We need a small servo motor for the hire trade. A rental firm puts packaging and assembly machines out by the month, and its motors get knocked, re-cabled and opened by its own workshop. They want about 4,000 a year. Ratings are 0.9 N m continuous at standstill, 2.82 N m peak, 7000 rpm and 390 W, from a 460 V three-phase drive in a 40 °C hall. It needs a 24 V brake that holds the full 0.9 N m when the power goes, and an encoder that still knows its turn count after a power cut. The shaft must take 200 N of side load at its middle for 15,000 hours at full speed.

It has to drop into existing mounts: flange 55 mm square, 40 j6 pilot 2.5 mm high, four 5.8 mm holes on a 63 mm circle, and a 9 j6 shaft standing out 19.7 mm with a 3 x 3 x 14 key and an M3 thread in the end. The cables have M23 plugs, one for power and one for feedback, and the fitter must be able to lead them off forwards, sideways or backwards. Keep the motor under 230 mm long over the shaft, under 110 mm high with the cables plugged in, and under 2.1 kg. IP50 will do, but I want to offer a splash-proof shaft later without new tooling. The workshop must be able to change the encoder, the brake or a connector without cutting or soldering a lead.

It's a mid-priced product: cost matters, but a motor that comes back broken costs us more. We're motor builders with our own winding and machining. Any tooling has to pay for itself in about two years of this volume, and nobody on the final assembly bench solders.

## Design

**What the hire trade asks of the shaft**

The worst side load is 200 N at the middle of the free shaft, 9.85 mm ahead of the mounting face. The worst torque is 2.82 N m. At rated speed the power is 0.53 N m x 733 rad/s = 390 W, so standstill at 0.9 N m heats the winding most. Repair counts as much as the ratings: encoder, brake and connectors must unplug.

**Where the length goes**

From the front come flange, stator, brake, rear bearing and encoder. The connectors stand on the encoder's chamber. A separate connector box behind the encoder would need at least the 25 mm of a connector base, and 217.7 + 25 = 242.7 mm breaks the 230 mm limit.

The brake could sit behind the rear bearing. That bearing would then move about 31 mm forward, the front bearing's load would rise from 234 to 243 N, and the encoder would hang on a long tail in the brake's dust and heat. The brake goes in front of the bearing.

Straight connectors on top would leave 55 mm of height for receptacle, plug and cable bend. I choose bought right-angle M23 connectors that swivel through 185° between stops. Their tops are at 96.4 mm.

**Making 0.9 N m inside 55 mm**

The rotor is 27 mm over its magnets and 61 mm long. 0.9 N m is 67 N at its surface, or 13 kPa over 5,170 mm², a reasonable figure for an enclosed motor. I expect 1.7 A crest for it and 6.0 A for the peak, to be tested. At 7000 rpm the cold motor makes 347 V between lines, which leaves the 460 V drive less to push the peak current with.

I choose six teeth and four poles. Eight poles would allow a thinner yoke but double the core's frequency from 233 to 467 Hz, and with it much of the iron loss. Six coils are also few to wind: 145 turns each of 0.315 mm wire, with opposite coils in series.

The core is 122 stamped sheets of 0.5 mm M400-50A. Moulded PPS insulators cover its ends, and 2.5 mm of them separates winding and core there. The stator is potted under vacuum, which also carries heat out of the coils.

**A rotor that runs smoothly at 7000 rpm**

Six slots and four poles cog every 30°. Four magnet rows, each turned 7.5° from the next, cancel the main part of that. One sintered sleeve serves all four rows: it has two keyways and can go on either way round.

A magnet weighs 5.1 g and pulls outward with about 33 N. Four of them over a row's 1,290 mm² make 0.10 MPa, or 5.5 MPa in the 0.25 mm aramid band. The gap to the core is 0.5 mm.

**Gripping the core and shedding heat**

At standstill three 10.3 ohm phases lose at most 64 W at 1.18 A rms, if all are taken as 1.48 times higher, as the hottest one is at 143 °C. The released brake adds 12 W. I estimate 0.71 K/W from housing to air and mounting plate, so the housing reaches 40 + 54 = 94 °C. Another 0.38 K/W puts the winding at 118 °C. With the shaft still, one phase can carry the crest current and twice the average loss. Without help from its neighbours it reaches 94 + 49 = 143 °C, and each phase has its own 160 °C switch. This sets the core's length: a 51 mm core would need 2.0 A crest and lose 80 W, and its hottest phase would head for 177 °C and open its switch.

The core is shrunk into the housing. Its rim is 49.1 ±0.04 mm and the bore 49 H6, which is 0.044 to 0.14 mm tight. At 200 °C the bore grows 0.2 mm and the core drops in. A 2 mm pin sets its angle and backs up the grip.

**Shaft, bearings and the brake that clamps one**

The front bearing is a 6001. With 234 N across it and up to about 63 N of spring preload, its equivalent load is 257 N. A rating of 5.1 kN then gives about 18,600 hours at 7000 rpm. A 6000 there, at 4.55 kN, would give about 13,500 and miss the target. It does serve at the rear, where the side load is 34 N.

The front bearing floats against a wave washer. The rear one locates the shaft: the brake's pilot clamps its outer ring against a shoulder. For that, the brake's ears stand 0.2 mm clear of the bulkhead, so their four screws get only 0.25 N m and threadlocker.

The shaft is 42CrMo4. Its highest bending stress is at the 11.6 mm relief beside the front bearing: 4.5 N m over 153 mm³ is 29 MPa. Tripled for the notch that is 88 MPa, and this steel endures about 300 MPa in reversed bending.

**Five housings**

The stator housing is an aluminium extrusion. A die-cast tube 104 mm long, cored from one end with 1° of draft, would carry 1.8 mm of extra stock per side at one end of its bore. In steel this piece alone would add about 0.5 kg and take the motor past 2.1 kg.

The flange, brake ring, connector housing and cover are A380 die castings. They need pockets, ribs and bosses, and I expect 4,000 a year to carry the dies. A longer extrusion could replace the brake ring and save a joint, but the resin would then have to be poured 32 mm down a bore, round the lead carriers.

Spigots centre the housings, and dowels only set their angle. Each spigot has a 1.5 mm O-ring in a 1.25 mm gap, a 17% squeeze. The flange has an empty 22 x 7.5 mm seat for an 11 x 22 x 7 shaft seal, and the shaft already has the 11 mm land.

**Leads that unplug**

Phases, thermal switches and brake each end in a keyed socket in the bulkhead's windows. Two moulded carriers hold the stator's leads clear of the brake. The connectors come crimped to leads and plugs; the largest plugs, 10 x 4.4 mm and 10.4 x 3.2 mm, pass the 11.5 mm holes in the deck. The earth lead ends in a lug on a bare seat. The encoder has a plug of its own.

**Building it and opening it**

The wound stator is shrunk in and potted, then flange, washer and brake ring go on. The rotor is built with brake, both bearings and connector housing, so the brake's 0.2 mm gap is set with a feeler gauge in the open. The front bearing, 28 mm across, passes the 28.5 mm stator bore. The whole group slides in from the rear, the sockets enter their windows, and four tie screws close it. Connectors, encoder, cover and warning label follow.

In repair the cover comes first: two of its holes are tapped M4, to jack it off its O-ring. The encoder is then within reach, and once it is out, so are the connectors' plugs. A new encoder needs its commutation offset written before the motor runs. For the brake, the encoder, plugs and tie screws come out and the rotor group withdraws. The brake then slides 4 mm forward, to let a puller behind the rear bearing.

**Check against the brief**

- 0.9 N m at standstill: not shown yet. By estimate the hottest phase stays 17 K below its switch at the worst shaft angle, but the switch's tolerance and a stronger brake's heat will take some of that. The sum must be redone with that brake, then tested.
- Peak torque, speed and power: to be tested.
- Brake, 0.9 N m: missed, since its rating has no reserve for heat and a hanging load could slip. A stronger brake must go in, rated above 0.9 N m at its own running temperature, which its coil lifts above the housing's 94 °C, and be tested hot. Its size and heat have to be worked out: the lead carriers leave only 0.8 mm round a 32 mm brake, and 10 mm of length and 0.1 kg are still free.
- Turn count after a power cut: open. The encoder counts 4,096 turns, but no battery is drawn, so its maker must confirm that it keeps count without supply.
- Side load: met for fatigue, about 18,600 hours; grease life to be tested.
- Flange, pilot, holes, shaft and key: met.
- Cable directions: met, with each cable going sideways to its own side. Two 28 mm plugs that point the same way have only 0.5 mm between them.
- Length: met as drawn, 217.7 mm, or 219.7 mm with an elbow turned back, without its plug.
- Height: met, about 97 mm with a 28 mm plug on.
- Mass: too close to call, 2.0 kg by estimate as drawn against 2.1 kg. The parts must be weighed and the stronger brake added.
- IP50: to be tested. Splash-proof shaft later: met as to tooling, since the seat and land are there; the seal's friction heat at 7000 rpm has to be worked out.
- Repair without cutting or soldering: met for encoder, brake and connectors.
- No soldering in final assembly: met.
- Price and tooling payback: not costed. Before any tool is ordered, quotes must be set against two years' 8,000 motors.

At 94 °C the housing is too hot to touch, and fitters will touch it. A hot-surface label sits on its top, the side where they plug in the cables. The manual tells fitters to let the motor cool first and machine builders to guard it where people can reach it. The model below still has the 0.9 N m brake, and I won't release it until a stronger one is in and the core's fit is changed.

Weak spots, the first two still open:

- The encoder is rated for 110 °C, 16 K above the housing by estimate. Its own heat and the stronger brake's could use that up, so its temperature must be measured with that brake in.
- The tightest core strains the housing by 0.14/49, up to about 200 MPa against a minimum yield of 170 MPa, while the loosest has almost no grip left when hot. Pin and resin back it up, but the fit must change before release: 170 MPa allows only 0.12 mm, and the loose end needs more than 0.044 mm. Either the rim's ±0.04 mm is narrowed or each bore is matched to its core, and both ends of the new band need testing.
- The brake's screws depend on a torque driver.
- A burnt winding means a new stator with its housing.

design.py (build123d, millimetres) builds the pieces and their assembly, and ends with product, the parts list, where each made piece names the folder of its shop programs. Its other words: bodies: what moves as one, the first standing still; joins: how the copies of a body hold; joints: a tree, each at 0 in the pose drawn; holds_by: the pair that keeps a setting, or hand, or load; flexible: thin and springy; stops: copies that meet at the end of a range; cables: drawn only; order: each copy with the way it comes from, and how far; show: about six seconds of the product at work; in_place: wound, tied or threaded where it sits; yearly: how many are made in a year; spec: the ratings, loads, sizes and flows of such a product; drives: what moves each axis; tools: tool points with their payload; tolerances: datums, sizes and fits that matter, by piece. Part 1 of 3:

FILE: design.py
"""Brushless servo motor, 55 mm frame: 0.9 N m, 7000 rpm, holding brake, multi-turn encoder, two swivelling M23 connectors.

Round and square pieces are built about their own Z, which points to the motor's rear; their Y is up.
"""
from functools import cache
from math import cos, radians, sin, tan

from build123d import *


# ---- Body
FRAME, CORNER_R, TOP_CORNER_R = 55, 4.5, 0.8
HALF = FRAME / 2
FLANGE_L, HOUSING_L, MIDDLE_L, REAR_L, COVER_L = 9, 104, 26.7, 40, 15.9
HOUSING_AT = FLANGE_L                                # stations behind the mounting face
MIDDLE_AT = HOUSING_AT + HOUSING_L
REAR_AT = MIDDLE_AT + MIDDLE_L
COVER_AT = REAR_AT + REAR_L
BACK_AT = COVER_AT + COVER_L
PILOT_D, PILOT_L = 40, 2.5
MOUNT_CIRCLE, MOUNT_D = 63, 5.8
SCALLOP_L, SCALLOP_EDGE, SCALLOP_R = 41, 17, 7
GROOVE_PITCH, GROOVE_W, GROOVE_FLOOR, GROOVE_DEPTH = 18, 5, 3.4, 1.2
PANEL_AF, PANEL_R, PANEL_H, PANEL_GAP_AT, PANEL_GAP, PANEL_CORNER_R, STRIP_CORNER_R = 44, 7, 0.8, 10.5, 1.6, 4, 0.8
COVER_EDGE_R, COVER_WALL, SCREW_OUT, SCREW_IN = 1, 2.5, 22.6, 17.5
COVER_SCREWS = [(SCREW_IN, SCREW_OUT), (-SCREW_IN, SCREW_OUT), (-SCREW_OUT, -SCREW_IN), (SCREW_OUT, -SCREW_IN)]
JACK_HOLES, JACK_D = COVER_SCREWS[::2], 4            # two are tapped M4, to jack the cover off its O-ring
STOCK, DRAFT, CORE_DRAFT, LEAD_IN = 0.6, 0.5, 1.5, 0.5
SWING_R = 40                                         # clears the corners of a casting on the lathe
LABEL_SIDE, LABEL_T = 25, 0.2

# ---- Spigots, seals and screws between the housings
SMALL_SPIGOT, LARGE_SPIGOT, SPIGOT_L, SPIGOT_WALL, SPIGOT_PLAY = 48, 50, 4.5, 2.5, 0.04
RECESS_L = SPIGOT_L + 0.1
CORD, SEAL_GROOVE_AT, SEAL_GROOVE_W, SEAL_GROOVE_DEPTH = 1.5, 1.3, 2, 1.25
SEAL_AT = SEAL_GROOVE_AT + SEAL_GROOVE_W / 2
PITCH = {2.5: 0.45, 3: 0.5, 4: 0.7}
CLEAR_D, SINK_D, SINK_L, DRILL_POINT = 3.4, 6, 3.4, 140
TIE_SCREWS = [(x, -y) for x, y in COVER_SCREWS]
FLANGE_SCREWS = [(14 * i, 23.6 * j) for i, j in ((1, 1), (-1, 1), (-1, -1), (1, -1))]
FLANGE_CORES = [(24 * i, 14 * j) for i in (1, -1) for j in (1, -1)]
FLANGE_TAP, TIE_TAP, COVER_TAP = 7.5, 8, 10.5
DOWEL_D, DOWEL_L, DOWEL_DEPTH, SOCKET_D, DOWEL_OUT, DOWEL_Y = 2, 6, 3.5, 2.2, 23.8, -13.3  # ISO 2338 m6
FRONT_DOWEL, MIDDLE_DOWEL = (9, -25.1), (DOWEL_OUT, DOWEL_Y)
REAR_DOWEL, COVER_DOWEL = (-DOWEL_OUT, DOWEL_Y), MIDDLE_DOWEL
CORNER_POCKET_W, POCKET_DRAFT, CAST_R, RIB_BLEND = 4.8, 2, 0.8, 0.5

# ---- Bearings 6001 and 6000 and their seats
FRONT_BORE, FRONT_OD, FRONT_RING_D, REAR_BORE, REAR_OD, REAR_RING_D, BEARING_W = 12, 28, 17.1, 10, 26, 15.1, 8
FRONT_BEARING_AT, WAVE_GAP, BALL_R, RACEWAY = 9, 2, 2.4, 0.8
JOURNAL_PRESS = 0.005                                # journals k5; both outer rings slide into H7 seats
WAVE_OD, WAVE_ID, WAVE_T, WAVE_TURNS, WAVE_SEAM, WAVE_FREE, WAVE_PRELOAD = 27.6, 22.4, 0.2, 3, 0.01, 3.4, 0.2
SEAL_SEAT_D, SEAL_SEAT_L, WEB_HOLE_D = 22, 7.5, 12   # an empty seat for the optional shaft seal, DIN 3760 11 x 22 x 7
FRONT_BOSS_D, FRONT_BOSS_L, FLANGE_FLOOR, FLANGE_RIB, FLANGE_RIBS = 33, FRONT_BEARING_AT + BEARING_W + LEAD_IN, 3.5, 2.4, 6
BULKHEAD_T, REAR_BOSS_D, SHOULDER_D, SHOULDER_T, BEARING_SINK = 6, 31, 22, 2, 1
FLOOR_Z = RECESS_L + BULKHEAD_T
REAR_BEARING_Z = RECESS_L + BEARING_SINK
REAR_BOSS_Z = REAR_BEARING_Z + BEARING_W + SHOULDER_T
REAR_BEARING_AT = REAR_AT + REAR_BEARING_Z

# ---- Inside the connector housing
CHAMBER_D, RIB_W, RIB_Y, RIB_Z = 45.6, 13, 20.3, 33.5
POST_R, POST_D, POST_Z, POST_ANGLES, POST_TAP = 20.5, 5.6, 18.6, (157.5, 337.5), 5.6
POST_FACE_W, POST_FACE_FROM, POST_FACE_TO = 6, 17, 19.9
POWER_WAY, THERMAL_WAY, BRAKE_WAY, ENCODER_WAY = 55, 125, 22, 130  # where the four sockets lie
WINDOW_R, WINDOW_W, WINDOW_REACH, BRAKE_REACH = 19.3, 6, 11, 4
WINDOWS = [                                          # start angle and arc
    (BRAKE_WAY - BRAKE_REACH, POWER_WAY + WINDOW_REACH - BRAKE_WAY + BRAKE_REACH),
    (THERMAL_WAY - WINDOW_REACH, 2 * WINDOW_REACH),
]
SPOT_FACE_Z, BRAKE_SPOT_D = FLOOR_Z - 0.3, 5.2
EARTH_R, EARTH_ANGLE, EARTH_SPOT_D = 19.2, 297, 6.4  # the lug's seat is spot-faced and kept free of paint
LUG_T, LUG_REACH, LUG_H, LOCK_WASHER_T = 0.8, 5, 5.5, 0.4
LUG_Z = SPOT_FACE_Z + LOCK_WASHER_T
LEAD_D, BRAKE_LEAD_D, SIGNAL_LEAD_D, THERMAL_LEAD_D = 1.4, 1, 0.8, 1.2
WIRE_HOLE_D, WIRE_HOLE_Y, TIE_SEAT_Z = 11.5, 14, 26.6

# ---- Stator: six teeth
STATOR_OD, STATOR_BORE, LAMINATION_T, LAMINATIONS, STATOR_AT, GLUE_LINE = 49, 28.5, 0.5, 122, 32, 0.05
SHRINK_FIT, RIM_BAND = 0.1, 0.04                     # in an H6 bore; metal on metal earths and cools the core, also when hot
STACK_L = LAMINATION_T * LAMINATIONS
TEETH, TOOTH_W, TOOTH_ROOT, TOOTH_NECK, TIP_R, SLOT_MOUTH = 6, 6.5, 20.6, 15.4, 15, 2.2
SLOT_APEX, SLOT_BACK_R, SLOT_CORNER_R, FIRST_TOOTH = 22.3, 17, 0.8, 30
STACK_HOLE_R, STACK_HOLE_D, WELD_NOTCH_R = 22.2, 2, 1
KEY_NOTCH_W, KEY_NOTCH_R, STATOR_PIN_L, STATOR_PIN_R, STATOR_PIN_AT = 2.1, 23.8, 4, 23.45, STATOR_AT + STACK_L - 3  # a pin in the housing's floor clocks the stack
LINER_T, WEDGE_T, WEDGE_W, LANE = 0.25, 0.4, 6, 1.6  # the lane passes a 1.2 mm winding needle, and then takes the phase separator
PLATE_OD, PLATE_ID, PLATE_T, FENCE_R, FENCE_T, FENCE_H = 46.6, 29.2, 2.5, 22, 1.4, 10.5  # 2.5 from winding to stack under resin, where 460 V asks 1.3
HORN_R, HORN_T, HORN_ARC, HORN_H, PEG_D, PEG_H, PIN_L, MOULD_PLAY = 15.25, 1.2, 26, 7.8, 1.4, 2.2, 2, 0.25
GATE_FLAT = PLATE_OD / 2 - 0.5                       # sinks the gate's vestige in the insulator's rim, clear of the housing's bore
COIL_IN_R, COIL_OUT_R, END_TURN, COIL_CORNER_R, TURNS, WIRE_D = 16.1, 20.5, 4.5, 6, 145, 0.315  # with its enamel the wire fills 58% of the room beside the lane
COIL_L = STACK_L + 2 * (PLATE_T + END_TURN)
COIL_R = (COIL_IN_R + COIL_OUT_R) / 2
STATOR_MID = STATOR_AT + STACK_L / 2
COIL_FRONT, COIL_REAR, SEPARATOR_OUT = STATOR_MID - COIL_L / 2, STATOR_MID + COIL_L / 2, 0.5
LINK_OD, LINK_BORE, LINK_SPREAD, LINK_AT = 0.9, 0.5, 2, COIL_FRONT - 1.3
SWITCH_L, SWITCH_W, SWITCH_H, SWITCH_SLEEVE_T, SWITCH_SLEEVE_L = 7.5, 3.2, 2.4, 0.4, 10
SWITCH_TEETH = (150, 210, 270)                       # one in each phase, on the coils next to the star point
SWITCH_AT = COIL_REAR + SWITCH_SLEEVE_T + SWITCH_H / 2
BOARD_OD, BOARD_ID, BOARD_T, BOARD_AT = 47, 30, 1.6, STATOR_AT + STACK_L + FENCE_H
PEG_HOLE_D, COIL_HOLE_D, LEAD_HOLE_D, THERMAL_HOLE_D, THERMAL_HOLE_WAY = 1.7, 0.8, 1.1, 5, THERMAL_WAY - 4
COIL_END_ANGLES = [350, POWER_WAY, 90, *[tooth + 20 for tooth in SWITCH_TEETH]]  # three starts, then the three ends that meet in the star
COIL_PAD_R, LEAD_PAD_R, LEAD_PAD_ARC = 17, 20.2, 14
LEAD_ANGLES = [POWER_WAY + k * LEAD_PAD_ARC for k in (-1, 0, 1)]
POTTING_FRONT, POTTING_REAR = STATOR_AT - FENCE_H - 0.5, MIDDLE_AT - SPIGOT_L - 0.5

# ---- Inner plugs, and the carriers that bring the stator's two sockets past the brake
SOCKET_R, SOCKET_T, SOCKET_WALL, SOCKET_DEPTH, SOCKET_MOUTH = 19.1, 4.6, 0.7, 5.5, REAR_AT + FLOOR_Z - 1
SOCKET_L, BRAKE_SOCKET_L, SOCKET_END, SOCKET_TAIL, GRIP_L, PLUG_PLAY, CONTACT_W, BARB = 15, 11, 2, 5, 6, 0.05, 0.64, 0.35
LATCH_AT, LATCH_L, BARB_BACK = 1.5, 2, 0.7           # the socket's window below its mouth, and the ramp by which the plug pulls out
POLE_PITCH, BRAKE_PITCH = 3, 2
POWER_POLES, THERMAL_POLES, BRAKE_POLES = (-POLE_PITCH, 0, POLE_PITCH), (-POLE_PITCH, 0), (-BRAKE_PITCH / 2, BRAKE_PITCH / 2)
SOCKET_W, BRAKE_SOCKET_W = 2 * (POLE_PITCH + SOCKET_END), BRAKE_PITCH + 2 * SOCKET_END
CARRIER_AT, CARRIER_R = BOARD_AT + BOARD_T, SOCKET_R - SOCKET_T / 2
CARRIER_L = SOCKET_MOUTH - SOCKET_L - CARRIER_AT     # up to the socket's tail
CARRIER_W, CARRIER_H, CARRIER_FLOOR, WIRE_GROOVE, FAN_L, ARCH_H, ARCH_W = 12.4, 3.5, 1.2, 1.5, 8, 1.5, 7.6
FOOT_PEG_W, FOOT_PEG_Y, LOCK_W, LOCK_H = 1.1, 5.2, 1.6, 0.6

# ---- Rotor: four poles in four staggered rows
SLEEVE_BORE, SLEEVE_OD, SLEEVE_PLAY, NIB_W, NIB_H = 14, 21, 0.03, 1.5, 0.5
POLES, ROWS, MAGNET_W, MAGNET_OD, STAGGER, BAND_T = 4, 4, 14.4, 27, 7.5, 0.25
ROW_L = STACK_L / ROWS
SLEEVE_KEYWAYS = (STAGGER / 2, 180 + 1.5 * STAGGER)  # either keyway, with the sleeve either way round, gives the four rows

# ---- Brake
BRAKE_D, BRAKE_BORE, BRAKE_L, BRAKE_FLANGE_T, BRAKE_CIRCLE, BRAKE_EAR_W, BRAKE_HOLE_D = 32, 13, 18, 3, 37, 6.4, 2.9
BRAKE_MAGNET_T, POLE_T, POLE_LIP, POLE_SPLIT_R, BRAKE_LEAD_Z = 2.5, 2.2, 1.5, 12.5, -9.5
BRAKE_GAP, ARMATURE_T, ARMATURE_ID, BRAKE_SPRING_T, RIVET_CIRCLE, RIVET_D = 0.2, 2.5, 19, 0.3, 26, 2
HUB_BORE, HUB_D, HUB_L, HUB_FLANGE_T = 12, 20, 9, 2.5
HUB_SLIDE, SET_SCREW_L, SET_SCREW_WAYS = 4, 4, (135, 225)  # the hub slides on its key to set the gap, or forward to let a puller behind the bearing
SET_SCREW_Z = (HUB_L - HUB_FLANGE_T) / 2
BRAKE_STAND = 0.2                                    # the field stands clear of the bulkhead, so its pilot clamps the bearing's outer ring
BRAKE_PILOT_L = BEARING_SINK + BRAKE_STAND
BRAKE_AT = REAR_BEARING_AT - BRAKE_PILOT_L
ARMATURE_AT = BRAKE_AT - BRAKE_L - BRAKE_GAP - ARMATURE_T
HUB_AT = ARMATURE_AT - BRAKE_SPRING_T - HUB_L

# ---- Encoder
ENCODER_D, ENCODER_CASE_L, ENCODER_CAP_L, ENCODER_WALL = 36, 16, 14, 1.2
ARM_T, ARM_GAP, ARM_BOSS_D = 0.4, 1, 23              # the arm is fast to a boss on the case, and free outside it
ENCODER_HUB_D, ENCODER_SHAFT_D, ENCODER_SOCKET_Z, ENCODER_SCREW_Z, DISC_Z, ENCODER_BOARD_T = 11, 6, 4.3, 23.3, 13, 1.2
ENCODER_AT = REAR_AT + POST_Z + ARM_T + ARM_GAP
PLUG_W, PLUG_T, PLUG_IN_R, PLUG_OUT_R, PLUG_Z, PLUG_PITCH = 10.4, 3.2, 9.5, 15.5, 26.5, 1.2

# ---- Shaft: 9 j6 end with a DIN 6885 keyway and a 60 degree centre tapped M3
SHAFT_D, SHAFT_OUT, END_TAP, CENTRE_D, SHAFT_CHAMFER = 9, 19.7, 9, 4, 0.4
KEY_W, KEYWAY_W, KEYWAY_DEPTH, KEY_L, KEYWAY_END, KEY_ANGLE = 3, 2.98, 1.8, 14, -3.4, 166
SEAL_LAND_D, COLLAR_D, NECK_D, STUB_D, STUB_L, STUB_TAP = 11, 16, 13.6, 8, 7, 7.5
SEAL_LAND_AT, STUB_FLAT, STUB_FLAT_L = 0.3 - PILOT_L, 3.5, 6.5
SHAFT_END = ENCODER_AT + ENCODER_SOCKET_Z
RELIEF_W, RELIEF_DEPTH, RING_T, SLIP = 1.1, 0.2, 1, 0.02
RING_GROOVE_D = 9.6                                  # DIN 471
SHAFT_STEPS = [                                      # diameter, from, to
    (SHAFT_D, -SHAFT_OUT, SEAL_LAND_AT),
    (SEAL_LAND_D, SEAL_LAND_AT, FRONT_BEARING_AT - 1),
    (FRONT_BORE + JOURNAL_PRESS, FRONT_BEARING_AT - 1, FRONT_BEARING_AT + BEARING_W),
    (COLLAR_D, FRONT_BEARING_AT + BEARING_W, STATOR_AT),
    (SLEEVE_BORE - SLEEVE_PLAY, STATOR_AT, STATOR_AT + STACK_L),
    (NECK_D, STATOR_AT + STACK_L, HUB_AT - HUB_SLIDE),
    (HUB_BORE - SLIP, HUB_AT - HUB_SLIDE, REAR_BEARING_AT),
    (REAR_BORE + JOURNAL_PRESS, REAR_BEARING_AT, SHAFT_END - STUB_L),
    (STUB_D - SLIP, SHAFT_END - STUB_L, SHAFT_END),
]
RELIEFS = [                                          # for grinding: diameter and front edge
    (FRONT_BORE - 2 * RELIEF_DEPTH, FRONT_BEARING_AT + BEARING_W - RELIEF_W),
    (SLEEVE_BORE - 2 * RELIEF_DEPTH, STATOR_AT),
    (HUB_BORE - 2 * RELIEF_DEPTH, HUB_AT - HUB_SLIDE),
    (REAR_BORE - 2 * RELIEF_DEPTH, REAR_BEARING_AT),
]
BEARING_RING_AT = REAR_BEARING_AT + BEARING_W
RING_GROOVE = (RING_GROOVE_D, BEARING_RING_AT + RING_T - RELIEF_W)  # the ring bears on its rear wall
SHAFT_GROOVES = [*RELIEFS, RING_GROOVE]
SLEEVE_KEY_L, SLEEVE_KEY_AT = 36, STATOR_MID
HUB_KEY_L, HUB_KEY_AT = 6, HUB_AT + HUB_L / 2
KEYWAYS = [                                          # shaft diameter, length, middle
    (SHAFT_D, SHAFT_OUT + KEYWAY_END + KEY_W, (KEYWAY_END - SHAFT_OUT - KEY_W) / 2),
    (SLEEVE_BORE, SLEEVE_KEY_L, SLEEVE_KEY_AT),
    (HUB_BORE, HUB_KEY_L, HUB_KEY_AT),
]
HUB_KEYWAY_DEPTH = 1.4

# ---- M23 angle connectors; their Z is up and the mouth looks toward -X
SWIVEL_AT, SWIVEL_PITCH, SWIVEL_POSE, SWIVEL_RANGE = 159.7, 28.5, 5, 185  # from straight ahead, outward, to straight back, and 5 degrees over
BASE_W, BASE_T, BASE_H, BASE_HOLES, BASE_TAP, BASE_NOTCH = 25, 2, 10, 19.8, 4.7, 7.4
BASE_SEAL_D, BASE_PILOT_L, BASE_BORE = 15, 1.5, 10
LEAD_SLEEVE_BORE, LEAD_SLEEVE_L, LEAD_SLEEVE_Z = 9, 16, -3
COLLAR_OD, ELBOW_Z, NECK_OD, NECK_BORE, NECK_SEAL_D, NECK_SEAL_Z = 23, 12.7, 19.6, 16, 18, 14.1
CLIP_OD, CLIP_ID, CLIP_Z, CLIP_T, STOP_Z, STOP_H, STOP_ARC = 20.6, 18.6, 15.4, 0.6, 16.6, 1.1, 20
AXIS_Z, ELBOW_TOP, TUBE_R, RISER_R, TUBE_L = 27.5, 41.4, 12.9, 13.2, 21.7
BACK_R, BACK_SHIFT, BACK_EDGE, BACK_SWEEP_R, SPINE_W, ELBOW_BORE = 13.5, 0.6, 6, 11, 7, 18
RIBS = [(24, -18.5, -7), (37, -18.5, 1), (51, -18.5, 4.5), (68, -18.5, 1), (128, -19, -11)]  # angle from the top, from, to
MOUTH, THREAD_D, THREAD_END, BARREL_BORE, BARREL_SEAT_D, BARREL_SEAT = 40.3, 23, 26, 19.6, 21, 15  # M23 x 1
INSERT_BACK, INSERT_FACE, PIN_TAIL, BARREL_PRESS = 15, 29, 13, 0.03
TOP_SCREW_X, TOP_SCREW_L, TOP_SINK_L = 11.2, 6, 2.2
SWIVEL_Z = SWIVEL_AT - REAR_AT
BASE_SCREWS = [(side * SWIVEL_PITCH / 2 + i * BASE_HOLES / 2, SWIVEL_Z + j * BASE_HOLES / 2) for side in (1, -1) for i, j in ((-1, -1), (1, -1), (1, 1), (-1, 1))]


def polar(r, angle):
    return r * cos(radians(angle)), r * sin(radians(angle))


def beside(r, angle, across):
    """At that radius and angle, then across, toward greater angles."""
    return tuple(a + b for a, b in zip(polar(r, angle), polar(across, angle + 90)))


POWER_PINS = {"A": polar(5.2, 150), "B": polar(5.2, 210), "C": polar(5.2, 270), "D": (0, 0)}
BRAKE_PINS = {name: polar(6, -25 + 32 * k) for k, name in enumerate("EFGHL")}
SIGNAL_PINS = {**{k + 1: polar(6.4, 90 + k * 360 / 11) for k in range(11)}, **{k + 12: polar(3.2, 90 + k * 72) for k in range(5)}, 17: (0, 0)}
MOUNT_HOLES = [polar(MOUNT_CIRCLE / 2, 45 + 90 * k) for k in range(4)]
BRAKE_SCREWS = [polar(BRAKE_CIRCLE / 2, 90 * k) for k in range(4)]
POSTS = [polar(POST_R, a) for a in POST_ANGLES]
EARTH = polar(EARTH_R, EARTH_ANGLE)
FOOT_PEGS = [beside(CARRIER_R + CARRIER_FLOOR / 2, way, side * FOOT_PEG_Y) for way in (POWER_WAY, THERMAL_WAY) for side in (1, -1)]
THERMAL_HOLE = polar(SOCKET_R, THERMAL_HOLE_WAY)
LINK_POINTS = [polar(COIL_R + k * LINK_SPREAD, 90 + 90 * k) for k in (-1, 0, 1)]  # it spirals outward, so the three links lie side by side
STACK_HOLES = [polar(STACK_HOLE_R, 90 + 120 * k) for k in range(3)]
WELD_NOTCHES = [polar(STATOR_OD / 2, 30 + 120 * k) for k in range(2)]  # the third seam lies on the key notch's floor
KEY_NOTCH = [(0, -KEY_NOTCH_R), (0, -STATOR_OD / 2)]
PEGS = [polar(FENCE_R, 90 + 120 * k) for k in range(3)]


# ---- Sketches and tools that several pieces use
def half_section(outline):
    """Radius and height, to revolve about Z."""
    with BuildSketch(Plane.XZ) as sketch:
        Polygon(*outline, align=None)
    return sketch.sketch


def square(z, size=FRAME):
    with BuildSketch(Plane.XY.offset(z)) as sketch:
        RectangleRounded(size, size, CORNER_R)
    return sketch.sketch


def discs(z, d, spots=((0, 0),)):
    with BuildSketch(Plane.XY.offset(z)) as sketch:
        with Locations(*spots):
            Circle(d / 2)
    return sketch.sketch


def ring(z, outside, bore):
    with BuildSketch(Plane.XY.offset(z)) as sketch:
        Circle(outside / 2)
        Circle(bore / 2, mode=Mode.SUBTRACT)
    return sketch.sketch


def sector(z, inner, outer, middle, arc):
    with BuildSketch(Plane.XY.offset(z)) as sketch:
        with BuildLine():
            a, b = middle - arc / 2, middle + arc / 2
            ThreePointArc(polar(inner, a), polar(inner, middle), polar(inner, b))
            Line(polar(inner, b), polar(outer, b))
            ThreePointArc(polar(outer, b), polar(outer, middle), polar(outer, a))
            Line(polar(outer, a), polar(inner, a))
        make_face()
    return sketch.sketch


def rounded_outline(corners):
    """A closed outline through (x, y, corner radius)."""
    with BuildSketch() as sketch:
        Polygon(*[c[:2] for c in corners], align=None)
        for x, y, radius in corners:
            if radius:
                fillet(sketch.vertices().sort_by_distance((x, y, 0))[0], radius)
    return sketch.sketch


def cone(d, foot, tip, draft=3, blend=0):
    """A cast boss or a core: d across at its foot, drafted and rounded toward its tip; blend is a fillet round the foot."""
    way, small = (1 if tip > foot else -1), d / 2 - abs(tip - foot) * tan(radians(draft))
    root = [(0, foot - 0.2 * way, 0), (d / 2 + 1.2 * blend, foot - 0.2 * way, 0), (d / 2 + 1.2 * blend, foot, 0)] if blend else [(0, foot, 0)]
    with BuildPart() as lump:
        revolve(Plane.XZ * rounded_outline([*root, (d / 2, foot, blend), (small, tip, min(CAST_R, small / 2)), (0, tip, 0)]), Axis.Z)
    return lump.part


def corner_pocket(face, floor):
    """The core that hollows a corner, across the places of both of its screws."""
    start = face - STOCK if floor > face else face + STOCK
    with BuildPart() as pocket:
        with BuildSketch(Plane.XY.offset(start)):
            SlotCenterPoint(((SCREW_OUT + SCREW_IN) / 2,) * 2, (SCREW_OUT, SCREW_IN), CORNER_POCKET_W)
        extrude(amount=floor - start, taper=POCKET_DRAFT)
        fillet(pocket.faces().sort_by(Axis.Z)[-1 if floor > face else 0].edges(), CAST_R)
    return pocket.part


def tap_drill(d):
    return d - PITCH[d]


def drilled_depth(d, depth):
    return depth + 1.6 * PITCH[d]


def point_length(d):
    return d / 2 / tan(radians(DRILL_POINT / 2))


def tapped_hole(d, depth):
    """A blind thread from z = 0 downward, with the tap drill's run-out and point."""
    core, bottom = tap_drill(d), drilled_depth(d, depth)
    with BuildPart() as hole:
        revolve(half_section([(0, 0), (d / 2, 0), (d / 2, -depth), (core / 2, -depth), (core / 2, -bottom), (0, -bottom - point_length(core))]), Axis.Z)
    return hole.part


def dowel_hole():
    """Reamed 2 H7 from z = 0 downward, with a lead-in."""
    r, bottom = DOWEL_D / 2, DOWEL_DEPTH + 0.6
    with BuildPart() as hole:
        revolve(half_section([(0, 0), (r + 0.3, 0), (r, -0.3), (r, -DOWEL_DEPTH), (r - 0.05, -DOWEL_DEPTH), (r - 0.05, -bottom), (0, -bottom - point_length(DOWEL_D))]), Axis.Z)
    return hole.part


def dowel_socket():
    """Takes a dowel's free end with play: the spigot centres, the dowel only clocks."""
    r = SOCKET_D / 2
    with BuildPart() as hole:
        revolve(half_section([(0, 0), (r + 0.3, 0), (r, -0.3), (r, -DOWEL_DEPTH), (0, -DOWEL_DEPTH - point_length(SOCKET_D))]), Axis.Z)
    return hole.part


def radial(angle, r, z):
    """The plane that looks outward at that angle and radius."""
    return Plane(origin=(*polar(r, angle), z), x_dir=(*polar(1, angle + 90), 0), z_dir=(*polar(1, angle), 0))


def on_rear(z, spots):
    return [Location((x, y, z)) for x, y in spots]


def on_front(z, spots):
    return [Location((x, y, z), (180, 0, 0)) for x, y in spots]


def spigot(d, shoulder, way):
    """From the shoulder to the chamfered end of a spigot with its O-ring groove; way is +1 toward the rear."""
    r, floor, groove_end = (d - SPIGOT_PLAY) / 2, d / 2 - SEAL_GROOVE_DEPTH, SEAL_GROOVE_AT + SEAL_GROOVE_W
    steps = [(SWING_R, 0), (r, 0), (r, SEAL_GROOVE_AT), (floor, SEAL_GROOVE_AT), (floor, groove_end), (r, groove_end), (r, SPIGOT_L - 0.4), (r - 0.4, SPIGOT_L)]
    return [(radius, shoulder + way * z) for radius, z in steps]


def mouth(d, z, way):
    """The lead-in of a bore that starts at z and runs that way."""
    return [(d / 2 + LEAD_IN, z), (d / 2, z + way * LEAD_IN)]


# ---- Front flange: die cast, then turned on both sides
def flange_casting():
    rim, rear, front = SMALL_SPIGOT - 2 * SPIGOT_WALL + 0.9, FRONT_BOSS_L + STOCK, -PILOT_L - STOCK
    with BuildPart() as hollow:
        add(cone(rim, rear, FLANGE_FLOOR))
        add(cone(FRONT_BOSS_D + 1, FLANGE_FLOOR, rear, blend=CAST_R), mode=Mode.SUBTRACT)
        with BuildSketch(Plane.XY.offset(FLANGE_FLOOR)):
            with PolarLocations((FRONT_BOSS_D + rim) / 4, FLANGE_RIBS):
                Rectangle(8, FLANGE_RIB)
        extrude(amount=FLANGE_L - FLANGE_FLOOR - 1, taper=3, mode=Mode.SUBTRACT)
        fillet(hollow.edges(Select.NEW), RIB_BLEND)
    with BuildPart() as casting:
        extrude(square(FLANGE_L + STOCK), -FLANGE_L - 2 * STOCK, taper=2 * DRAFT)
        add(cone(PILOT_D + 2 * STOCK, -STOCK, front, blend=STOCK))
        add(cone(SMALL_SPIGOT + 2 * STOCK, FLANGE_L + STOCK, FLANGE_L + SPIGOT_L + STOCK, blend=STOCK))
        add(cone(FRONT_BOSS_D + 1, FLANGE_FLOOR, rear))
        add(hollow.part, mode=Mode.SUBTRACT)
        add(cone(FRONT_OD - STOCK, rear, FRONT_BEARING_AT - WAVE_GAP + STOCK), mode=Mode.SUBTRACT)
        add(cone(SEAL_SEAT_D - STOCK, front, front + SEAL_SEAT_L), mode=Mode.SUBTRACT)
        extrude(discs(-STOCK, MOUNT_D - STOCK, MOUNT_HOLES), FLANGE_L + 2 * STOCK, taper=2.5, mode=Mode.SUBTRACT)
        with Locations(*FLANGE_SCREWS):
            add(cone(SINK_D - STOCK, -STOCK, SINK_L - 0.3), mode=Mode.SUBTRACT)
        with Locations(*FLANGE_CORES):
            add(cone(3.2, FLANGE_L + STOCK, FLANGE_FLOOR), mode=Mode.SUBTRACT)
    return casting.part


def make_front_flange():
    wave_seat, seal_floor = FRONT_BEARING_AT - WAVE_GAP, SEAL_SEAT_L - PILOT_L
    outline = [
        *mouth(SEAL_SEAT_D, -PILOT_L, 1)[::-1], (PILOT_D / 2 - 0.4, -PILOT_L), (PILOT_D / 2, 0.4 - PILOT_L), (PILOT_D / 2, 0), (SWING_R, 0),
        *spigot(SMALL_SPIGOT, FLANGE_L, 1), (FRONT_BOSS_D / 2 + 2, FLANGE_L + SPIGOT_L), (FRONT_BOSS_D / 2 + 2, FRONT_BOSS_L),
        *mouth(FRONT_OD, FRONT_BOSS_L, -1), (FRONT_OD / 2, wave_seat), (WEB_HOLE_D / 2, wave_seat), (WEB_HOLE_D / 2, seal_floor), (SEAL_SEAT_D / 2, seal_floor),
    ]
    with BuildPart() as flange:
        add(flange_casting())
        revolve(half_section(outline), Axis.Z, mode=Mode.INTERSECT)
        extrude(discs(0, MOUNT_D, MOUNT_HOLES), FLANGE_L, mode=Mode.SUBTRACT)
        with Locations(*on_front(0, FLANGE_SCREWS)):
            CounterBoreHole(CLEAR_D / 2, SINK_D / 2, SINK_L)
        with Locations(*on_rear(FLANGE_L, [FRONT_DOWEL])):
            add(dowel_socket(), mode=Mode.SUBTRACT)
    return flange.part


# ---- Stator housing: an extrusion, bored, with milled scallops
EXTRUDED_BORE = SMALL_SPIGOT - 1.2
SEAT_Z, STATOR_PIN_Z = STATOR_AT - HOUSING_AT, STATOR_PIN_AT - HOUSING_AT
HOUSING_BORE = [                                     # from the rear to the front
    *mouth(LARGE_SPIGOT, HOUSING_L, -1), (LARGE_SPIGOT / 2, SEAT_Z + STACK_L + 2), (STATOR_OD / 2, SEAT_Z + STACK_L + 1),
    (STATOR_OD / 2, SEAT_Z), (SMALL_SPIGOT / 2, SEAT_Z), *mouth(SMALL_SPIGOT, 0, 1)[::-1],
]


def housing_profile():
    """Corners (x, y, radius) of the extruded section."""
    side = [(HALF, -HALF, CORNER_R)]
    for y in (-GROOVE_PITCH / 2, GROOVE_PITCH / 2):
        side += [(HALF, y - GROOVE_W / 2, 0.5), (HALF - GROOVE_DEPTH, y - GROOVE_FLOOR / 2, 0.8), (HALF - GROOVE_DEPTH, y + GROOVE_FLOOR / 2, 0.8), (HALF, y + GROOVE_W / 2, 0.5)]
    side.append((HALF, HALF, CORNER_R))
    return side + [(-x, -y, r) for x, y, r in side]


def make_stator_housing():
    with BuildPart() as housing:
        extrude(rounded_outline(housing_profile()), HOUSING_L)
        revolve(half_section([(0, 0), (0, HOUSING_L), *HOUSING_BORE]), Axis.Z, mode=Mode.SUBTRACT)
        with BuildSketch():
            with GridLocations(2 * (SCALLOP_EDGE + 2 * SCALLOP_R), 2 * (SCALLOP_EDGE + 2 * SCALLOP_R), 2, 2):
                RectangleRounded(4 * SCALLOP_R, 4 * SCALLOP_R, SCALLOP_R)
        extrude(amount=SCALLOP_L, mode=Mode.SUBTRACT)
        with Locations(*on_front(0, FLANGE_SCREWS)):
            add(tapped_hole(3, FLANGE_TAP), mode=Mode.SUBTRACT)
        with Locations(*on_rear(HOUSING_L, TIE_SCREWS)):
            add(tapped_hole(3, TIE_TAP), mode=Mode.SUBTRACT)
        with Locations(*on_front(0, [FRONT_DOWEL]), *on_rear(HOUSING_L, [MIDDLE_DOWEL])):
            add(dowel_hole(), mode=Mode.SUBTRACT)
        with Locations(Location((0, -HALF, STATOR_PIN_Z), (90, 0, 0))):
            CounterSinkHole(DOWEL_D / 2, DOWEL_D / 2 + 0.3, STATOR_PIN_L, 90)
    return housing.part


def make_warning_label():
    """A triangle for the housing's top, drawn without its print."""
    with BuildPart() as label:
        extrude(rounded_outline([(*polar(LABEL_SIDE / 3**0.5, a), 2) for a in (90, 210, 330)]), LABEL_T)
    return label.part


# ---- Middle housing: the ring round the brake, with a spigot at each end
MIDDLE_BORE = LARGE_SPIGOT - 2 * SPIGOT_WALL - 0.6   # at the parting
MIDDLE_WEB = 3                                       # between the corner pockets


def middle_casting():
    front, rear = -SPIGOT_L - STOCK, MIDDLE_L + SPIGOT_L + STOCK
    bore = [(MIDDLE_BORE / 2 + abs(z + STOCK) * tan(radians(draft)), z) for z, draft in ((front, 3), (-STOCK, 0), (rear, 1))]
    with BuildPart() as casting:
        extrude(square(-STOCK), MIDDLE_L + 2 * STOCK, taper=DRAFT)
        add(cone(LARGE_SPIGOT + 2 * STOCK, -STOCK, front, blend=STOCK))
        add(cone(LARGE_SPIGOT + 2 * STOCK, MIDDLE_L + STOCK, rear, blend=STOCK))
        revolve(half_section([(0, front), *bore, (0, rear)]), Axis.Z, mode=Mode.SUBTRACT)
        for pocket in (corner_pocket(-STOCK, (MIDDLE_L - MIDDLE_WEB) / 2), corner_pocket(MIDDLE_L + STOCK, (MIDDLE_L + MIDDLE_WEB) / 2)):
            with PolarLocations(0, 4):
                add(pocket, mode=Mode.SUBTRACT)
    return casting.part


def make_middle_housing():
    outline = [(0, -SPIGOT_L), *spigot(LARGE_SPIGOT, 0, -1)[::-1], *spigot(LARGE_SPIGOT, MIDDLE_L, 1), (0, MIDDLE_L + SPIGOT_L)]
    with BuildPart() as housing:
        add(middle_casting())
        revolve(half_section(outline), Axis.Z, mode=Mode.INTERSECT)
        extrude(discs(0, CLEAR_D, TIE_SCREWS), MIDDLE_L, mode=Mode.SUBTRACT)
        with Locations(*on_front(0, [MIDDLE_DOWEL])):
            add(dowel_socket(), mode=Mode.SUBTRACT)
        with Locations(*on_rear(MIDDLE_L, [REAR_DOWEL])):
            add(dowel_hole(), mode=Mode.SUBTRACT)
    return housing.part


# ---- Connector housing: rear bearing, brake seat, encoder chamber and the connectors' deck
DECK = Plane(origin=(0, HALF, 0), x_dir=(-1, 0, 0), z_dir=(0, 1, 0))


def windows(z, width=WINDOW_W):
    with BuildSketch(Plane.XY.offset(z)) as sketch:
        for start, arc in WINDOWS:
            with BuildLine(mode=Mode.PRIVATE) as line:
                CenterArc((0, 0), WINDOW_R, start, arc)
            SlotArc(line.edge(), width)
    return sketch.sketch


def wire_cores():
    """The slide's two pins, from the deck down into the chamber."""
    with BuildPart() as cores:
        with Locations(*[DECK * Location((side * SWIVEL_PITCH / 2, SWIVEL_Z)) for side in (1, -1)]):
            add(cone(WIRE_HOLE_D - STOCK, 2 * STOCK, WIRE_HOLE_Y + STOCK - HALF))
    return cores.part


def rear_casting():
    top, deck = REAR_L + STOCK, HALF + STOCK
    with BuildPart() as chamber:
        add(cone(CHAMBER_D + 2 * (top - FLOOR_Z) * tan(radians(CORE_DRAFT)), top, FLOOR_Z, CORE_DRAFT))
        add(cone(REAR_BOSS_D, FLOOR_Z, REAR_BOSS_Z, blend=STOCK), mode=Mode.SUBTRACT)
        with BuildSketch(Plane.XY.offset(FLOOR_Z)):
            with PolarLocations(POST_R + POST_D / 2, 2, start_angle=POST_ANGLES[0]):
                SlotOverall(2 * POST_D + 0.8, POST_D + 0.8)
        extrude(amount=POST_Z + STOCK - FLOOR_Z, taper=3, mode=Mode.SUBTRACT)
        fillet(chamber.edges(Select.NEW), RIB_BLEND)
        with BuildSketch(Plane.XY.offset(FLOOR_Z)):
            with Locations((0, RIB_Y + 4)):
                RectangleRounded(RIB_W + 1, 8, 1.5)
        extrude(amount=RIB_Z - FLOOR_Z, taper=CORE_DRAFT, mode=Mode.SUBTRACT)
        fillet(chamber.edges(Select.NEW), RIB_BLEND)
    with BuildPart() as casting:
        outline = rounded_outline([(HALF, deck, TOP_CORNER_R), (-HALF, deck, TOP_CORNER_R), (-HALF, -HALF, CORNER_R), (HALF, -HALF, CORNER_R)])
        extrude(Pos(0, 0, top) * outline, -top - STOCK, taper=DRAFT)
        add(chamber.part, mode=Mode.SUBTRACT)
        add(cone(LARGE_SPIGOT - STOCK, -STOCK, RECESS_L - STOCK), mode=Mode.SUBTRACT)
        add(cone(REAR_OD - STOCK, RECESS_L - STOCK, REAR_BEARING_Z + BEARING_W - STOCK), mode=Mode.SUBTRACT)
        with PolarLocations(0, 2, start_angle=180, angular_range=180):
            add(corner_pocket(-STOCK, TIE_SEAT_Z - 3), mode=Mode.SUBTRACT)
        with PolarLocations(0, 2, angular_range=180):
            add(corner_pocket(-STOCK, FLOOR_Z + 1), mode=Mode.SUBTRACT)
        with Locations(*TIE_SCREWS[2:]):
            add(cone(CORNER_POCKET_W - 0.2, -STOCK, TIE_SEAT_Z - 3, 1.5), mode=Mode.SUBTRACT)
        with Locations(*TIE_SCREWS):
            add(cone(SINK_D - 0.4, top, TIE_SEAT_Z + 0.4, POCKET_DRAFT), mode=Mode.SUBTRACT)
        with Locations(*COVER_SCREWS):
            add(cone(tap_drill(3), top, top - 7.5), mode=Mode.SUBTRACT)
        add(wire_cores(), mode=Mode.SUBTRACT)
    return casting.part


def make_connector_housing():
    shoulder, seat = REAR_BEARING_Z + BEARING_W, REAR_L - RECESS_L
    outline = [
        (SWING_R, 0), (SWING_R, REAR_L), *mouth(SMALL_SPIGOT, REAR_L, -1), (SMALL_SPIGOT / 2, seat), (SHOULDER_D / 2, seat), (SHOULDER_D / 2, shoulder), (REAR_OD / 2, shoulder),
        *mouth(REAR_OD, RECESS_L, 1)[::-1], (LARGE_SPIGOT / 2, RECESS_L), *mouth(LARGE_SPIGOT, 0, 1)[::-1],
    ]
    with BuildPart() as housing:
        add(rear_casting())
        revolve(half_section(outline), Axis.Z, mode=Mode.INTERSECT)
        split(bisect_by=DECK, keep=Keep.BOTTOM)
        extrude(windows(RECESS_L), BULKHEAD_T + 1, dir=(0, 0, 1), mode=Mode.SUBTRACT)
        extrude(discs(RECESS_L, BRAKE_HOLE_D, BRAKE_SCREWS), BULKHEAD_T, mode=Mode.SUBTRACT)
        extrude(discs(RECESS_L, 3, [EARTH]), BULKHEAD_T, mode=Mode.SUBTRACT)
        extrude(discs(SPOT_FACE_Z, EARTH_SPOT_D, [EARTH]), REAR_L, mode=Mode.SUBTRACT)
        extrude(discs(SPOT_FACE_Z, BRAKE_SPOT_D, BRAKE_SCREWS), REAR_L, mode=Mode.SUBTRACT)
        with BuildSketch(Plane.XY.offset(POST_Z)):
            with PolarLocations((POST_FACE_FROM + POST_FACE_TO) / 2, 2, start_angle=POST_ANGLES[0]):
                SlotCenterToCenter(POST_FACE_TO - POST_FACE_FROM, POST_FACE_W)
        extrude(amount=2 * STOCK, mode=Mode.SUBTRACT)
        with Locations(*on_rear(REAR_L, TIE_SCREWS)):
            CounterBoreHole(CLEAR_D / 2, SINK_D / 2, REAR_L - TIE_SEAT_Z)
        with Locations(*on_rear(REAR_L, COVER_SCREWS)):
            add(tapped_hole(3, COVER_TAP), mode=Mode.SUBTRACT)
        with Locations(*on_rear(POST_Z, POSTS)):
            add(tapped_hole(2.5, POST_TAP), mode=Mode.SUBTRACT)
        with Locations(*on_front(0, [REAR_DOWEL])):
            add(dowel_socket(), mode=Mode.SUBTRACT)
        with Locations(*on_rear(REAR_L, [COVER_DOWEL])):
            add(dowel_hole(), mode=Mode.SUBTRACT)
        with BuildSketch(DECK):
            with Locations((-SWIVEL_PITCH / 2, SWIVEL_Z), (SWIVEL_PITCH / 2, SWIVEL_Z)):
                Circle(WIRE_HOLE_D / 2)
        extrude(amount=WIRE_HOLE_Y - HALF, mode=Mode.SUBTRACT)
        with Locations(*[DECK * Location(spot) for spot in BASE_SCREWS]):
            add(tapped_hole(2.5, BASE_TAP), mode=Mode.SUBTRACT)
    return housing.part


# ---- Rear cover with its raised panel
def cover_casting():
    flat, corner = PANEL_AF / 2, PANEL_AF / 2 * tan(radians(22.5))
    below, above = PANEL_GAP_AT - PANEL_GAP / 2, PANEL_GAP_AT + PANEL_GAP / 2
    panel = [(corner, -flat, PANEL_R), (flat, -corner, PANEL_R), (flat, below, PANEL_CORNER_R)]  # the octagon's right half, on each side of its groove
    strip = [(flat + corner - above, above, STRIP_CORNER_R), (corner, flat, PANEL_R)]
    with BuildPart() as casting:
        extrude(square(-STOCK), COVER_L + STOCK, taper=2 * DRAFT)
        fillet(casting.faces().sort_by(Axis.Z)[-1].edges(), COVER_EDGE_R)
        with BuildSketch(Plane.XY.offset(COVER_L)):
            for right in (panel, strip):
                add(rounded_outline(right + [(-x, y, r) for x, y, r in right[::-1]]))
        extrude(amount=PANEL_H, taper=10)
        add(cone(SMALL_SPIGOT + 2 * STOCK, -STOCK, -SPIGOT_L - STOCK, blend=STOCK))
        add(cone(SMALL_SPIGOT - 2 * SPIGOT_WALL + 0.6, -SPIGOT_L - STOCK, COVER_L - COVER_WALL, CORE_DRAFT), mode=Mode.SUBTRACT)
        with PolarLocations(0, 4):
            add(corner_pocket(-STOCK, COVER_L - COVER_WALL - 1), mode=Mode.SUBTRACT)
    return casting.part


def make_rear_cover():
    outline = [(0, -SPIGOT_L), *spigot(SMALL_SPIGOT, 0, -1)[::-1], (SWING_R, 2 * COVER_L), (0, 2 * COVER_L)]
    with BuildPart() as cover:
        add(cover_casting())
        revolve(half_section(outline), Axis.Z, mode=Mode.INTERSECT)
        extrude(discs(0, CLEAR_D, COVER_SCREWS), COVER_L, mode=Mode.SUBTRACT)
        extrude(discs(0, JACK_D, JACK_HOLES), COVER_L, mode=Mode.SUBTRACT)
        with Locations(*on_front(0, [COVER_DOWEL])):
            add(dowel_socket(), mode=Mode.SUBTRACT)
    return cover.part


# ---- Rotor
def shaft_outline(steps=SHAFT_STEPS):
    """Radius and height from the tip to the rear end. Each step has a lead-in on the side away from the collar: a chamfer, or a cone if the step is slight."""
    def lead_in(d, neighbour):
        rise = (d - neighbour) / 2
        return (0, 0) if rise < 0 else (rise, 0.8) if rise < 0.55 else (0.2, 0.2) if neighbour else (SHAFT_CHAMFER, SHAFT_CHAMFER)

    outline = []
    for (d, start, end), before, after in zip(steps, [(0,), *steps], [*steps[1:], (0,)]):
        (front, ahead), (rear, behind) = lead_in(d, before[0]), lead_in(d, after[0])
        outline += [(d / 2 - front, start), (d / 2, start + ahead), (d / 2, end - behind), (d / 2 - rear, end)]
    return list(dict.fromkeys((round(r, 3), round(z, 3)) for r, z in outline))


def make_shaft():
    with BuildPart() as shaft:
        revolve(half_section([(0, -SHAFT_OUT), *shaft_outline(), (0, SHAFT_END)]), Axis.Z)
        for d, z in SHAFT_GROOVES:
            extrude(ring(z, 2 * COLLAR_D, d), RELIEF_W, mode=Mode.SUBTRACT)
        for d, length, middle in KEYWAYS:
            with BuildSketch(Plane.YZ.offset(d / 2 - KEYWAY_DEPTH)):
                with Locations((0, middle)):
                    SlotOverall(length, KEYWAY_W, rotation=90)
            extrude(amount=KEY_W, mode=Mode.SUBTRACT)
        with Locations((STUB_FLAT, 0, SHAFT_END)):
            Box(STUB_D, STUB_D, STUB_FLAT_L, align=(Align.MIN, Align.CENTER, Align.MAX), mode=Mode.SUBTRACT)
        for end, depth in ((on_front(-SHAFT_OUT, [(0, 0)]), END_TAP), (on_rear(SHAFT_END, [(0, 0)]), STUB_TAP)):
            with Locations(*end):
                add(tapped_hole(3, depth), mode=Mode.SUBTRACT)
                Cone(0, CENTRE_D / 2, CENTRE_D / 2 / tan(radians(30)), align=(Align.CENTER, Align.CENTER, Align.MAX), mode=Mode.SUBTRACT)
    return shaft.part


def keyed_bore(d, ways=(0,), stock=0):
    with BuildSketch() as sketch:
        Circle((d - stock) / 2)
        for way in ways:
            Rectangle(d / 2 + HUB_KEYWAY_DEPTH, KEY_W, rotation=way, align=(Align.MIN, Align.CENTER))
    return sketch.sketch


def sleeve_outline():
    """The magnets' seat, with a nib between each two poles."""
    with BuildSketch() as sketch:
        Circle(SLEEVE_OD / 2)
        with PolarLocations(SLEEVE_OD / 2, POLES, start_angle=180 / POLES):
            RectangleRounded(2 * NIB_H, NIB_W, 0.2)
    return sketch.sketch


def make_rotor_sleeve():
    """Carries one row of magnets."""
    with BuildPart() as sleeve:
        extrude(sleeve_outline(), ROW_L)
        extrude(keyed_bore(SLEEVE_BORE, SLEEVE_KEYWAYS), ROW_L, mode=Mode.SUBTRACT)
        revolve(half_section([(0, 0), *mouth(SLEEVE_BORE, 0, 1), (0, LEAD_IN)]), Axis.Z, mode=Mode.SUBTRACT)
        revolve(half_section([(0, ROW_L), *mouth(SLEEVE_BORE, ROW_L, -1), (0, ROW_L - LEAD_IN)]), Axis.Z, mode=Mode.SUBTRACT)
    return sleeve.part


def make_magnet():
    """Its two inner edges are bevelled, and seat between the sleeve's nibs."""
    with BuildPart() as magnet:
        with BuildSketch():
            Circle(MAGNET_OD / 2)
            Circle(SLEEVE_OD / 2 + GLUE_LINE / 2, mode=Mode.SUBTRACT)
            Rectangle(MAGNET_OD, MAGNET_W, align=(Align.MIN, Align.CENTER), mode=Mode.INTERSECT)
            for side in (1, -1):
                Rectangle(2 * MAGNET_OD, NIB_W + 2 * GLUE_LINE, rotation=side * 180 / POLES, mode=Mode.SUBTRACT)
        extrude(amount=ROW_L - GLUE_LINE)
    return magnet.part


def make_tube(outside, bore, length):
    with BuildPart() as tube:
        extrude(ring(0, outside, bore), length)
    return tube.part


def make_key(length, square_end=False):
    """DIN 6885, 3 x 3; it lies along Z on x = 0."""
    with BuildPart() as key:
        with BuildSketch(Plane.YZ):
            SlotOverall(length, KEY_W, rotation=90)
            if square_end:
                Rectangle(KEY_W, length / 2, align=(Align.CENTER, Align.MAX))
        extrude(amount=KEY_W)
        chamfer(key.faces().sort_by(Axis.X)[-1].edges(), 0.2)
    return key.part


# ---- Stator
def slot_corners():
    """Corners (x, y, radius) of the slot on the X axis, from its mouth in the bore round and back."""
    def beside_tooth(along):
        a = radians(180 / TEETH)
        return along * cos(a) + TOOTH_W / 2 * sin(a), along * sin(a) - TOOTH_W / 2 * cos(a)
    upper = [(*beside_tooth(TOOTH_ROOT), SLOT_CORNER_R), (*beside_tooth(TOOTH_NECK), 0.5), (TIP_R, SLOT_MOUTH / 2, 0), (STATOR_BORE / 2 - 1, SLOT_MOUTH / 2, 0)]
    return [(x, -y, r) for x, y, r in upper[::-1]] + [(SLOT_APEX, 0, SLOT_BACK_R)] + upper


def toothed_ring(outside, bore):
    with BuildSketch() as sketch:
        Circle(outside / 2)
        Circle(bore / 2, mode=Mode.SUBTRACT)
        with PolarLocations(0, TEETH):
            add(rounded_outline(slot_corners()), mode=Mode.SUBTRACT)
    return sketch.sketch

def make_lamination():
    with BuildPart() as lamination:
        extrude(toothed_ring(STATOR_OD + SHRINK_FIT, STATOR_BORE), LAMINATION_T)
        extrude(discs(0, STACK_HOLE_D, STACK_HOLES), LAMINATION_T, mode=Mode.SUBTRACT)
        extrude(discs(0, 2 * WELD_NOTCH_R, WELD_NOTCHES), LAMINATION_T, mode=Mode.SUBTRACT)
        with BuildSketch():
            SlotCenterPoint(KEY_NOTCH[1], KEY_NOTCH[0], KEY_NOTCH_W)
        extrude(amount=LAMINATION_T, mode=Mode.SUBTRACT)
    return lamination.part


@cache
def make_end_insulator():
    with BuildPart() as insulator:
        extrude(toothed_ring(PLATE_OD, PLATE_ID), PLATE_T)
        split(bisect_by=Plane.YZ.offset(GATE_FLAT), keep=Keep.BOTTOM)
        for k in range(TEETH):
            extrude(sector(0, PLATE_ID / 2 - 1, COIL_IN_R + 1, 60 * k, 59 - HORN_ARC), PLATE_T, dir=(0, 0, 1), mode=Mode.SUBTRACT)
        lean = (FENCE_H - PLATE_T) * tan(radians(1))
        inner, outer = FENCE_R - FENCE_T / 2, FENCE_R + FENCE_T / 2
        revolve(half_section([(inner, PLATE_T), (outer, PLATE_T), (outer - lean, FENCE_H), (inner + lean, FENCE_H)]), Axis.Z)
        for k in range(TEETH):
            loft([sector(z, HORN_R - t / 2, HORN_R + t / 2, FIRST_TOOTH + 60 * k, arc) for z, t, arc in ((PLATE_T, HORN_T, HORN_ARC), (HORN_H, HORN_T - 0.2, HORN_ARC - 1))], ruled=True)
        extrude(discs(PLATE_T, PEG_D + 0.9, PEGS), FENCE_H - PLATE_T, taper=1)
        extrude(discs(FENCE_H, PEG_D, PEGS), PEG_H, taper=1)
        extrude(discs(0, STACK_HOLE_D - MOULD_PLAY, STACK_HOLES), -PIN_L, taper=2)
    return insulator.part


def lined_slot():
    """The room that the liner leaves in the slot on the X axis."""
    with BuildSketch() as sketch:
        add(rounded_outline(slot_corners()))
        offset(amount=-LINER_T)
    return sketch.sketch


def make_slot_liner():
    """It covers the backs of the tooth tips right up to the mouth."""
    with BuildPart() as liner:
        with BuildSketch():
            add(rounded_outline(slot_corners()))
            add(lined_slot(), mode=Mode.SUBTRACT)
            Rectangle(2 * (TIP_R + 1), SLOT_MOUTH, mode=Mode.SUBTRACT)
        extrude(amount=STACK_L / 2 + PLATE_T, both=True)
    return liner.part


WEDGE_AT = TIP_R + LINER_T


def make_slot_wedge():
    """Lies on the liner's lips and shuts the slot."""
    with BuildPart() as wedge:
        with Locations((WEDGE_AT, 0, 0)):
            Box(WEDGE_T, WEDGE_W, COIL_L + 2 * SEPARATOR_OUT, align=(Align.MIN, Align.CENTER, Align.CENTER))
    return wedge.part


def lane(width, start):
    """The middle of the slot on the X axis, from start out to the liner."""
    with BuildSketch() as sketch:
        with Locations((start, 0)):
            Rectangle(SLOT_APEX, width, align=(Align.MIN, Align.CENTER))
        add(lined_slot(), mode=Mode.INTERSECT)
    return sketch.sketch


def make_phase_separator():
    """Paper folded to a U: a leaf on each coil, from the wedge to the slot's back and out past the end turns."""
    with BuildPart() as separator:
        with BuildSketch():
            add(lane(LANE, WEDGE_AT + WEDGE_T))
            add(lane(LANE - 2 * LINER_T, WEDGE_AT + WEDGE_T + LINER_T), mode=Mode.SUBTRACT)
        extrude(amount=COIL_L / 2 + SEPARATOR_OUT, both=True)
    return separator.part


@cache
def make_coil():
    """The turns round the tooth on the X axis; on each side they fill the slot up to the wedge and the lane."""
    with BuildSketch() as half_slot:
        add(lined_slot())
        with Locations((WEDGE_AT + WEDGE_T, -LANE / 2)):
            Rectangle(SLOT_APEX, SLOT_APEX, align=(Align.MIN, Align.MAX), mode=Mode.INTERSECT)
    with BuildSketch() as sides:
        add(half_slot.sketch, rotation=180 / TEETH)
        mirror(about=Plane.XZ)
    with BuildPart() as coil:
        extrude(sides.sketch, COIL_L / 2, dir=(0, 0, 1), both=True)
        for way in (1, -1):
            extrude(sector(way * (STACK_L / 2 + PLATE_T), COIL_IN_R + 0.2, COIL_OUT_R, 0, 30), END_TURN, dir=(0, 0, way))
        with BuildSketch(Plane.YZ):
            RectangleRounded(COIL_OUT_R, COIL_L, COIL_CORNER_R)
        extrude(amount=SLOT_APEX, mode=Mode.INTERSECT)
    return coil.part


def make_link_sleeve(bore=LINK_BORE):
    """Over the wire that joins a phase's two coils, where it crosses the other phases."""
    with BuildPart() as sleeve:
        with BuildLine() as path:
            ThreePointArc(*LINK_POINTS)
        with BuildSketch(Plane(path.line @ 0, z_dir=path.line % 0)):
            Circle(LINK_OD / 2)
            if bore:
                Circle(bore / 2, mode=Mode.SUBTRACT)
        sweep()
    return sleeve.part


def switch_section(wall):
    with BuildSketch(Plane.XZ) as sketch:
        RectangleRounded(SWITCH_W + 2 * wall, SWITCH_H + 2 * wall, 0.6 + wall)
    return sketch.sketch


def make_thermal_switch():
    with BuildPart() as switch:
        extrude(switch_section(0), SWITCH_L / 2, both=True)
    return switch.part


def make_switch_sleeve():
    """The reinforced insulation between the winding and the 24 V thermal circuit."""
    with BuildPart() as sleeve:
        extrude(switch_section(SWITCH_SLEEVE_T), SWITCH_SLEEVE_L / 2, both=True)
        extrude(switch_section(0), SWITCH_SLEEVE_L / 2, both=True, mode=Mode.SUBTRACT)
    return sleeve.part


def make_star_board():
    with BuildPart() as board:
        extrude(ring(0, BOARD_OD, BOARD_ID), BOARD_T)
        for d, spots in (
            (PEG_HOLE_D, PEGS + FOOT_PEGS), (THERMAL_HOLE_D, [THERMAL_HOLE]),
            (COIL_HOLE_D, [polar(COIL_PAD_R, a) for a in COIL_END_ANGLES]), (LEAD_HOLE_D, [polar(LEAD_PAD_R, a) for a in LEAD_ANGLES]),
        ):
            extrude(discs(0, d, spots), BOARD_T, mode=Mode.SUBTRACT)
    return board.part


@cache
def make_lead_carrier():
    """A stiff channel along X that stands on the star board. Its floor, at z = 0, faces the brake; its fork holds a socket."""
    with BuildPart() as carrier:
        with BuildSketch():
            Rectangle(CARRIER_L + SOCKET_TAIL, CARRIER_W, align=(Align.MIN, Align.CENTER))
            Rectangle(2 * ARCH_H, ARCH_W, mode=Mode.SUBTRACT)
            with GridLocations(0, 2 * FOOT_PEG_Y, 1, 2):
                Rectangle(2 * BOARD_T, FOOT_PEG_W)
        extrude(amount=CARRIER_FLOOR)
        with BuildSketch(Plane.XY.offset(CARRIER_FLOOR)):
            with Locations((FAN_L, 0)):
                Rectangle(CARRIER_L + SOCKET_TAIL - FAN_L, CARRIER_W, align=(Align.MIN, Align.CENTER))
            with Locations((ARCH_H, 0)):
                Rectangle(FAN_L, 2 * POLE_PITCH - WIRE_GROOVE, align=(Align.MIN, Align.CENTER))
            with Locations(*[(0, y) for y in POWER_POLES]):
                Rectangle(2 * CARRIER_L, WIRE_GROOVE, mode=Mode.SUBTRACT)
            with Locations((CARRIER_L - PLUG_PLAY, 0)):
                Rectangle(2 * SOCKET_TAIL, SOCKET_W + 2 * PLUG_PLAY, align=(Align.MIN, Align.CENTER), mode=Mode.SUBTRACT)
            with Locations(*[(CARRIER_L + SOCKET_TAIL / 2, side * (SOCKET_W / 2 + PLUG_PLAY)) for side in (1, -1)]):
                Rectangle(LOCK_W, 2 * LOCK_H)
        extrude(amount=CARRIER_H - CARRIER_FLOOR)
    return carrier.part
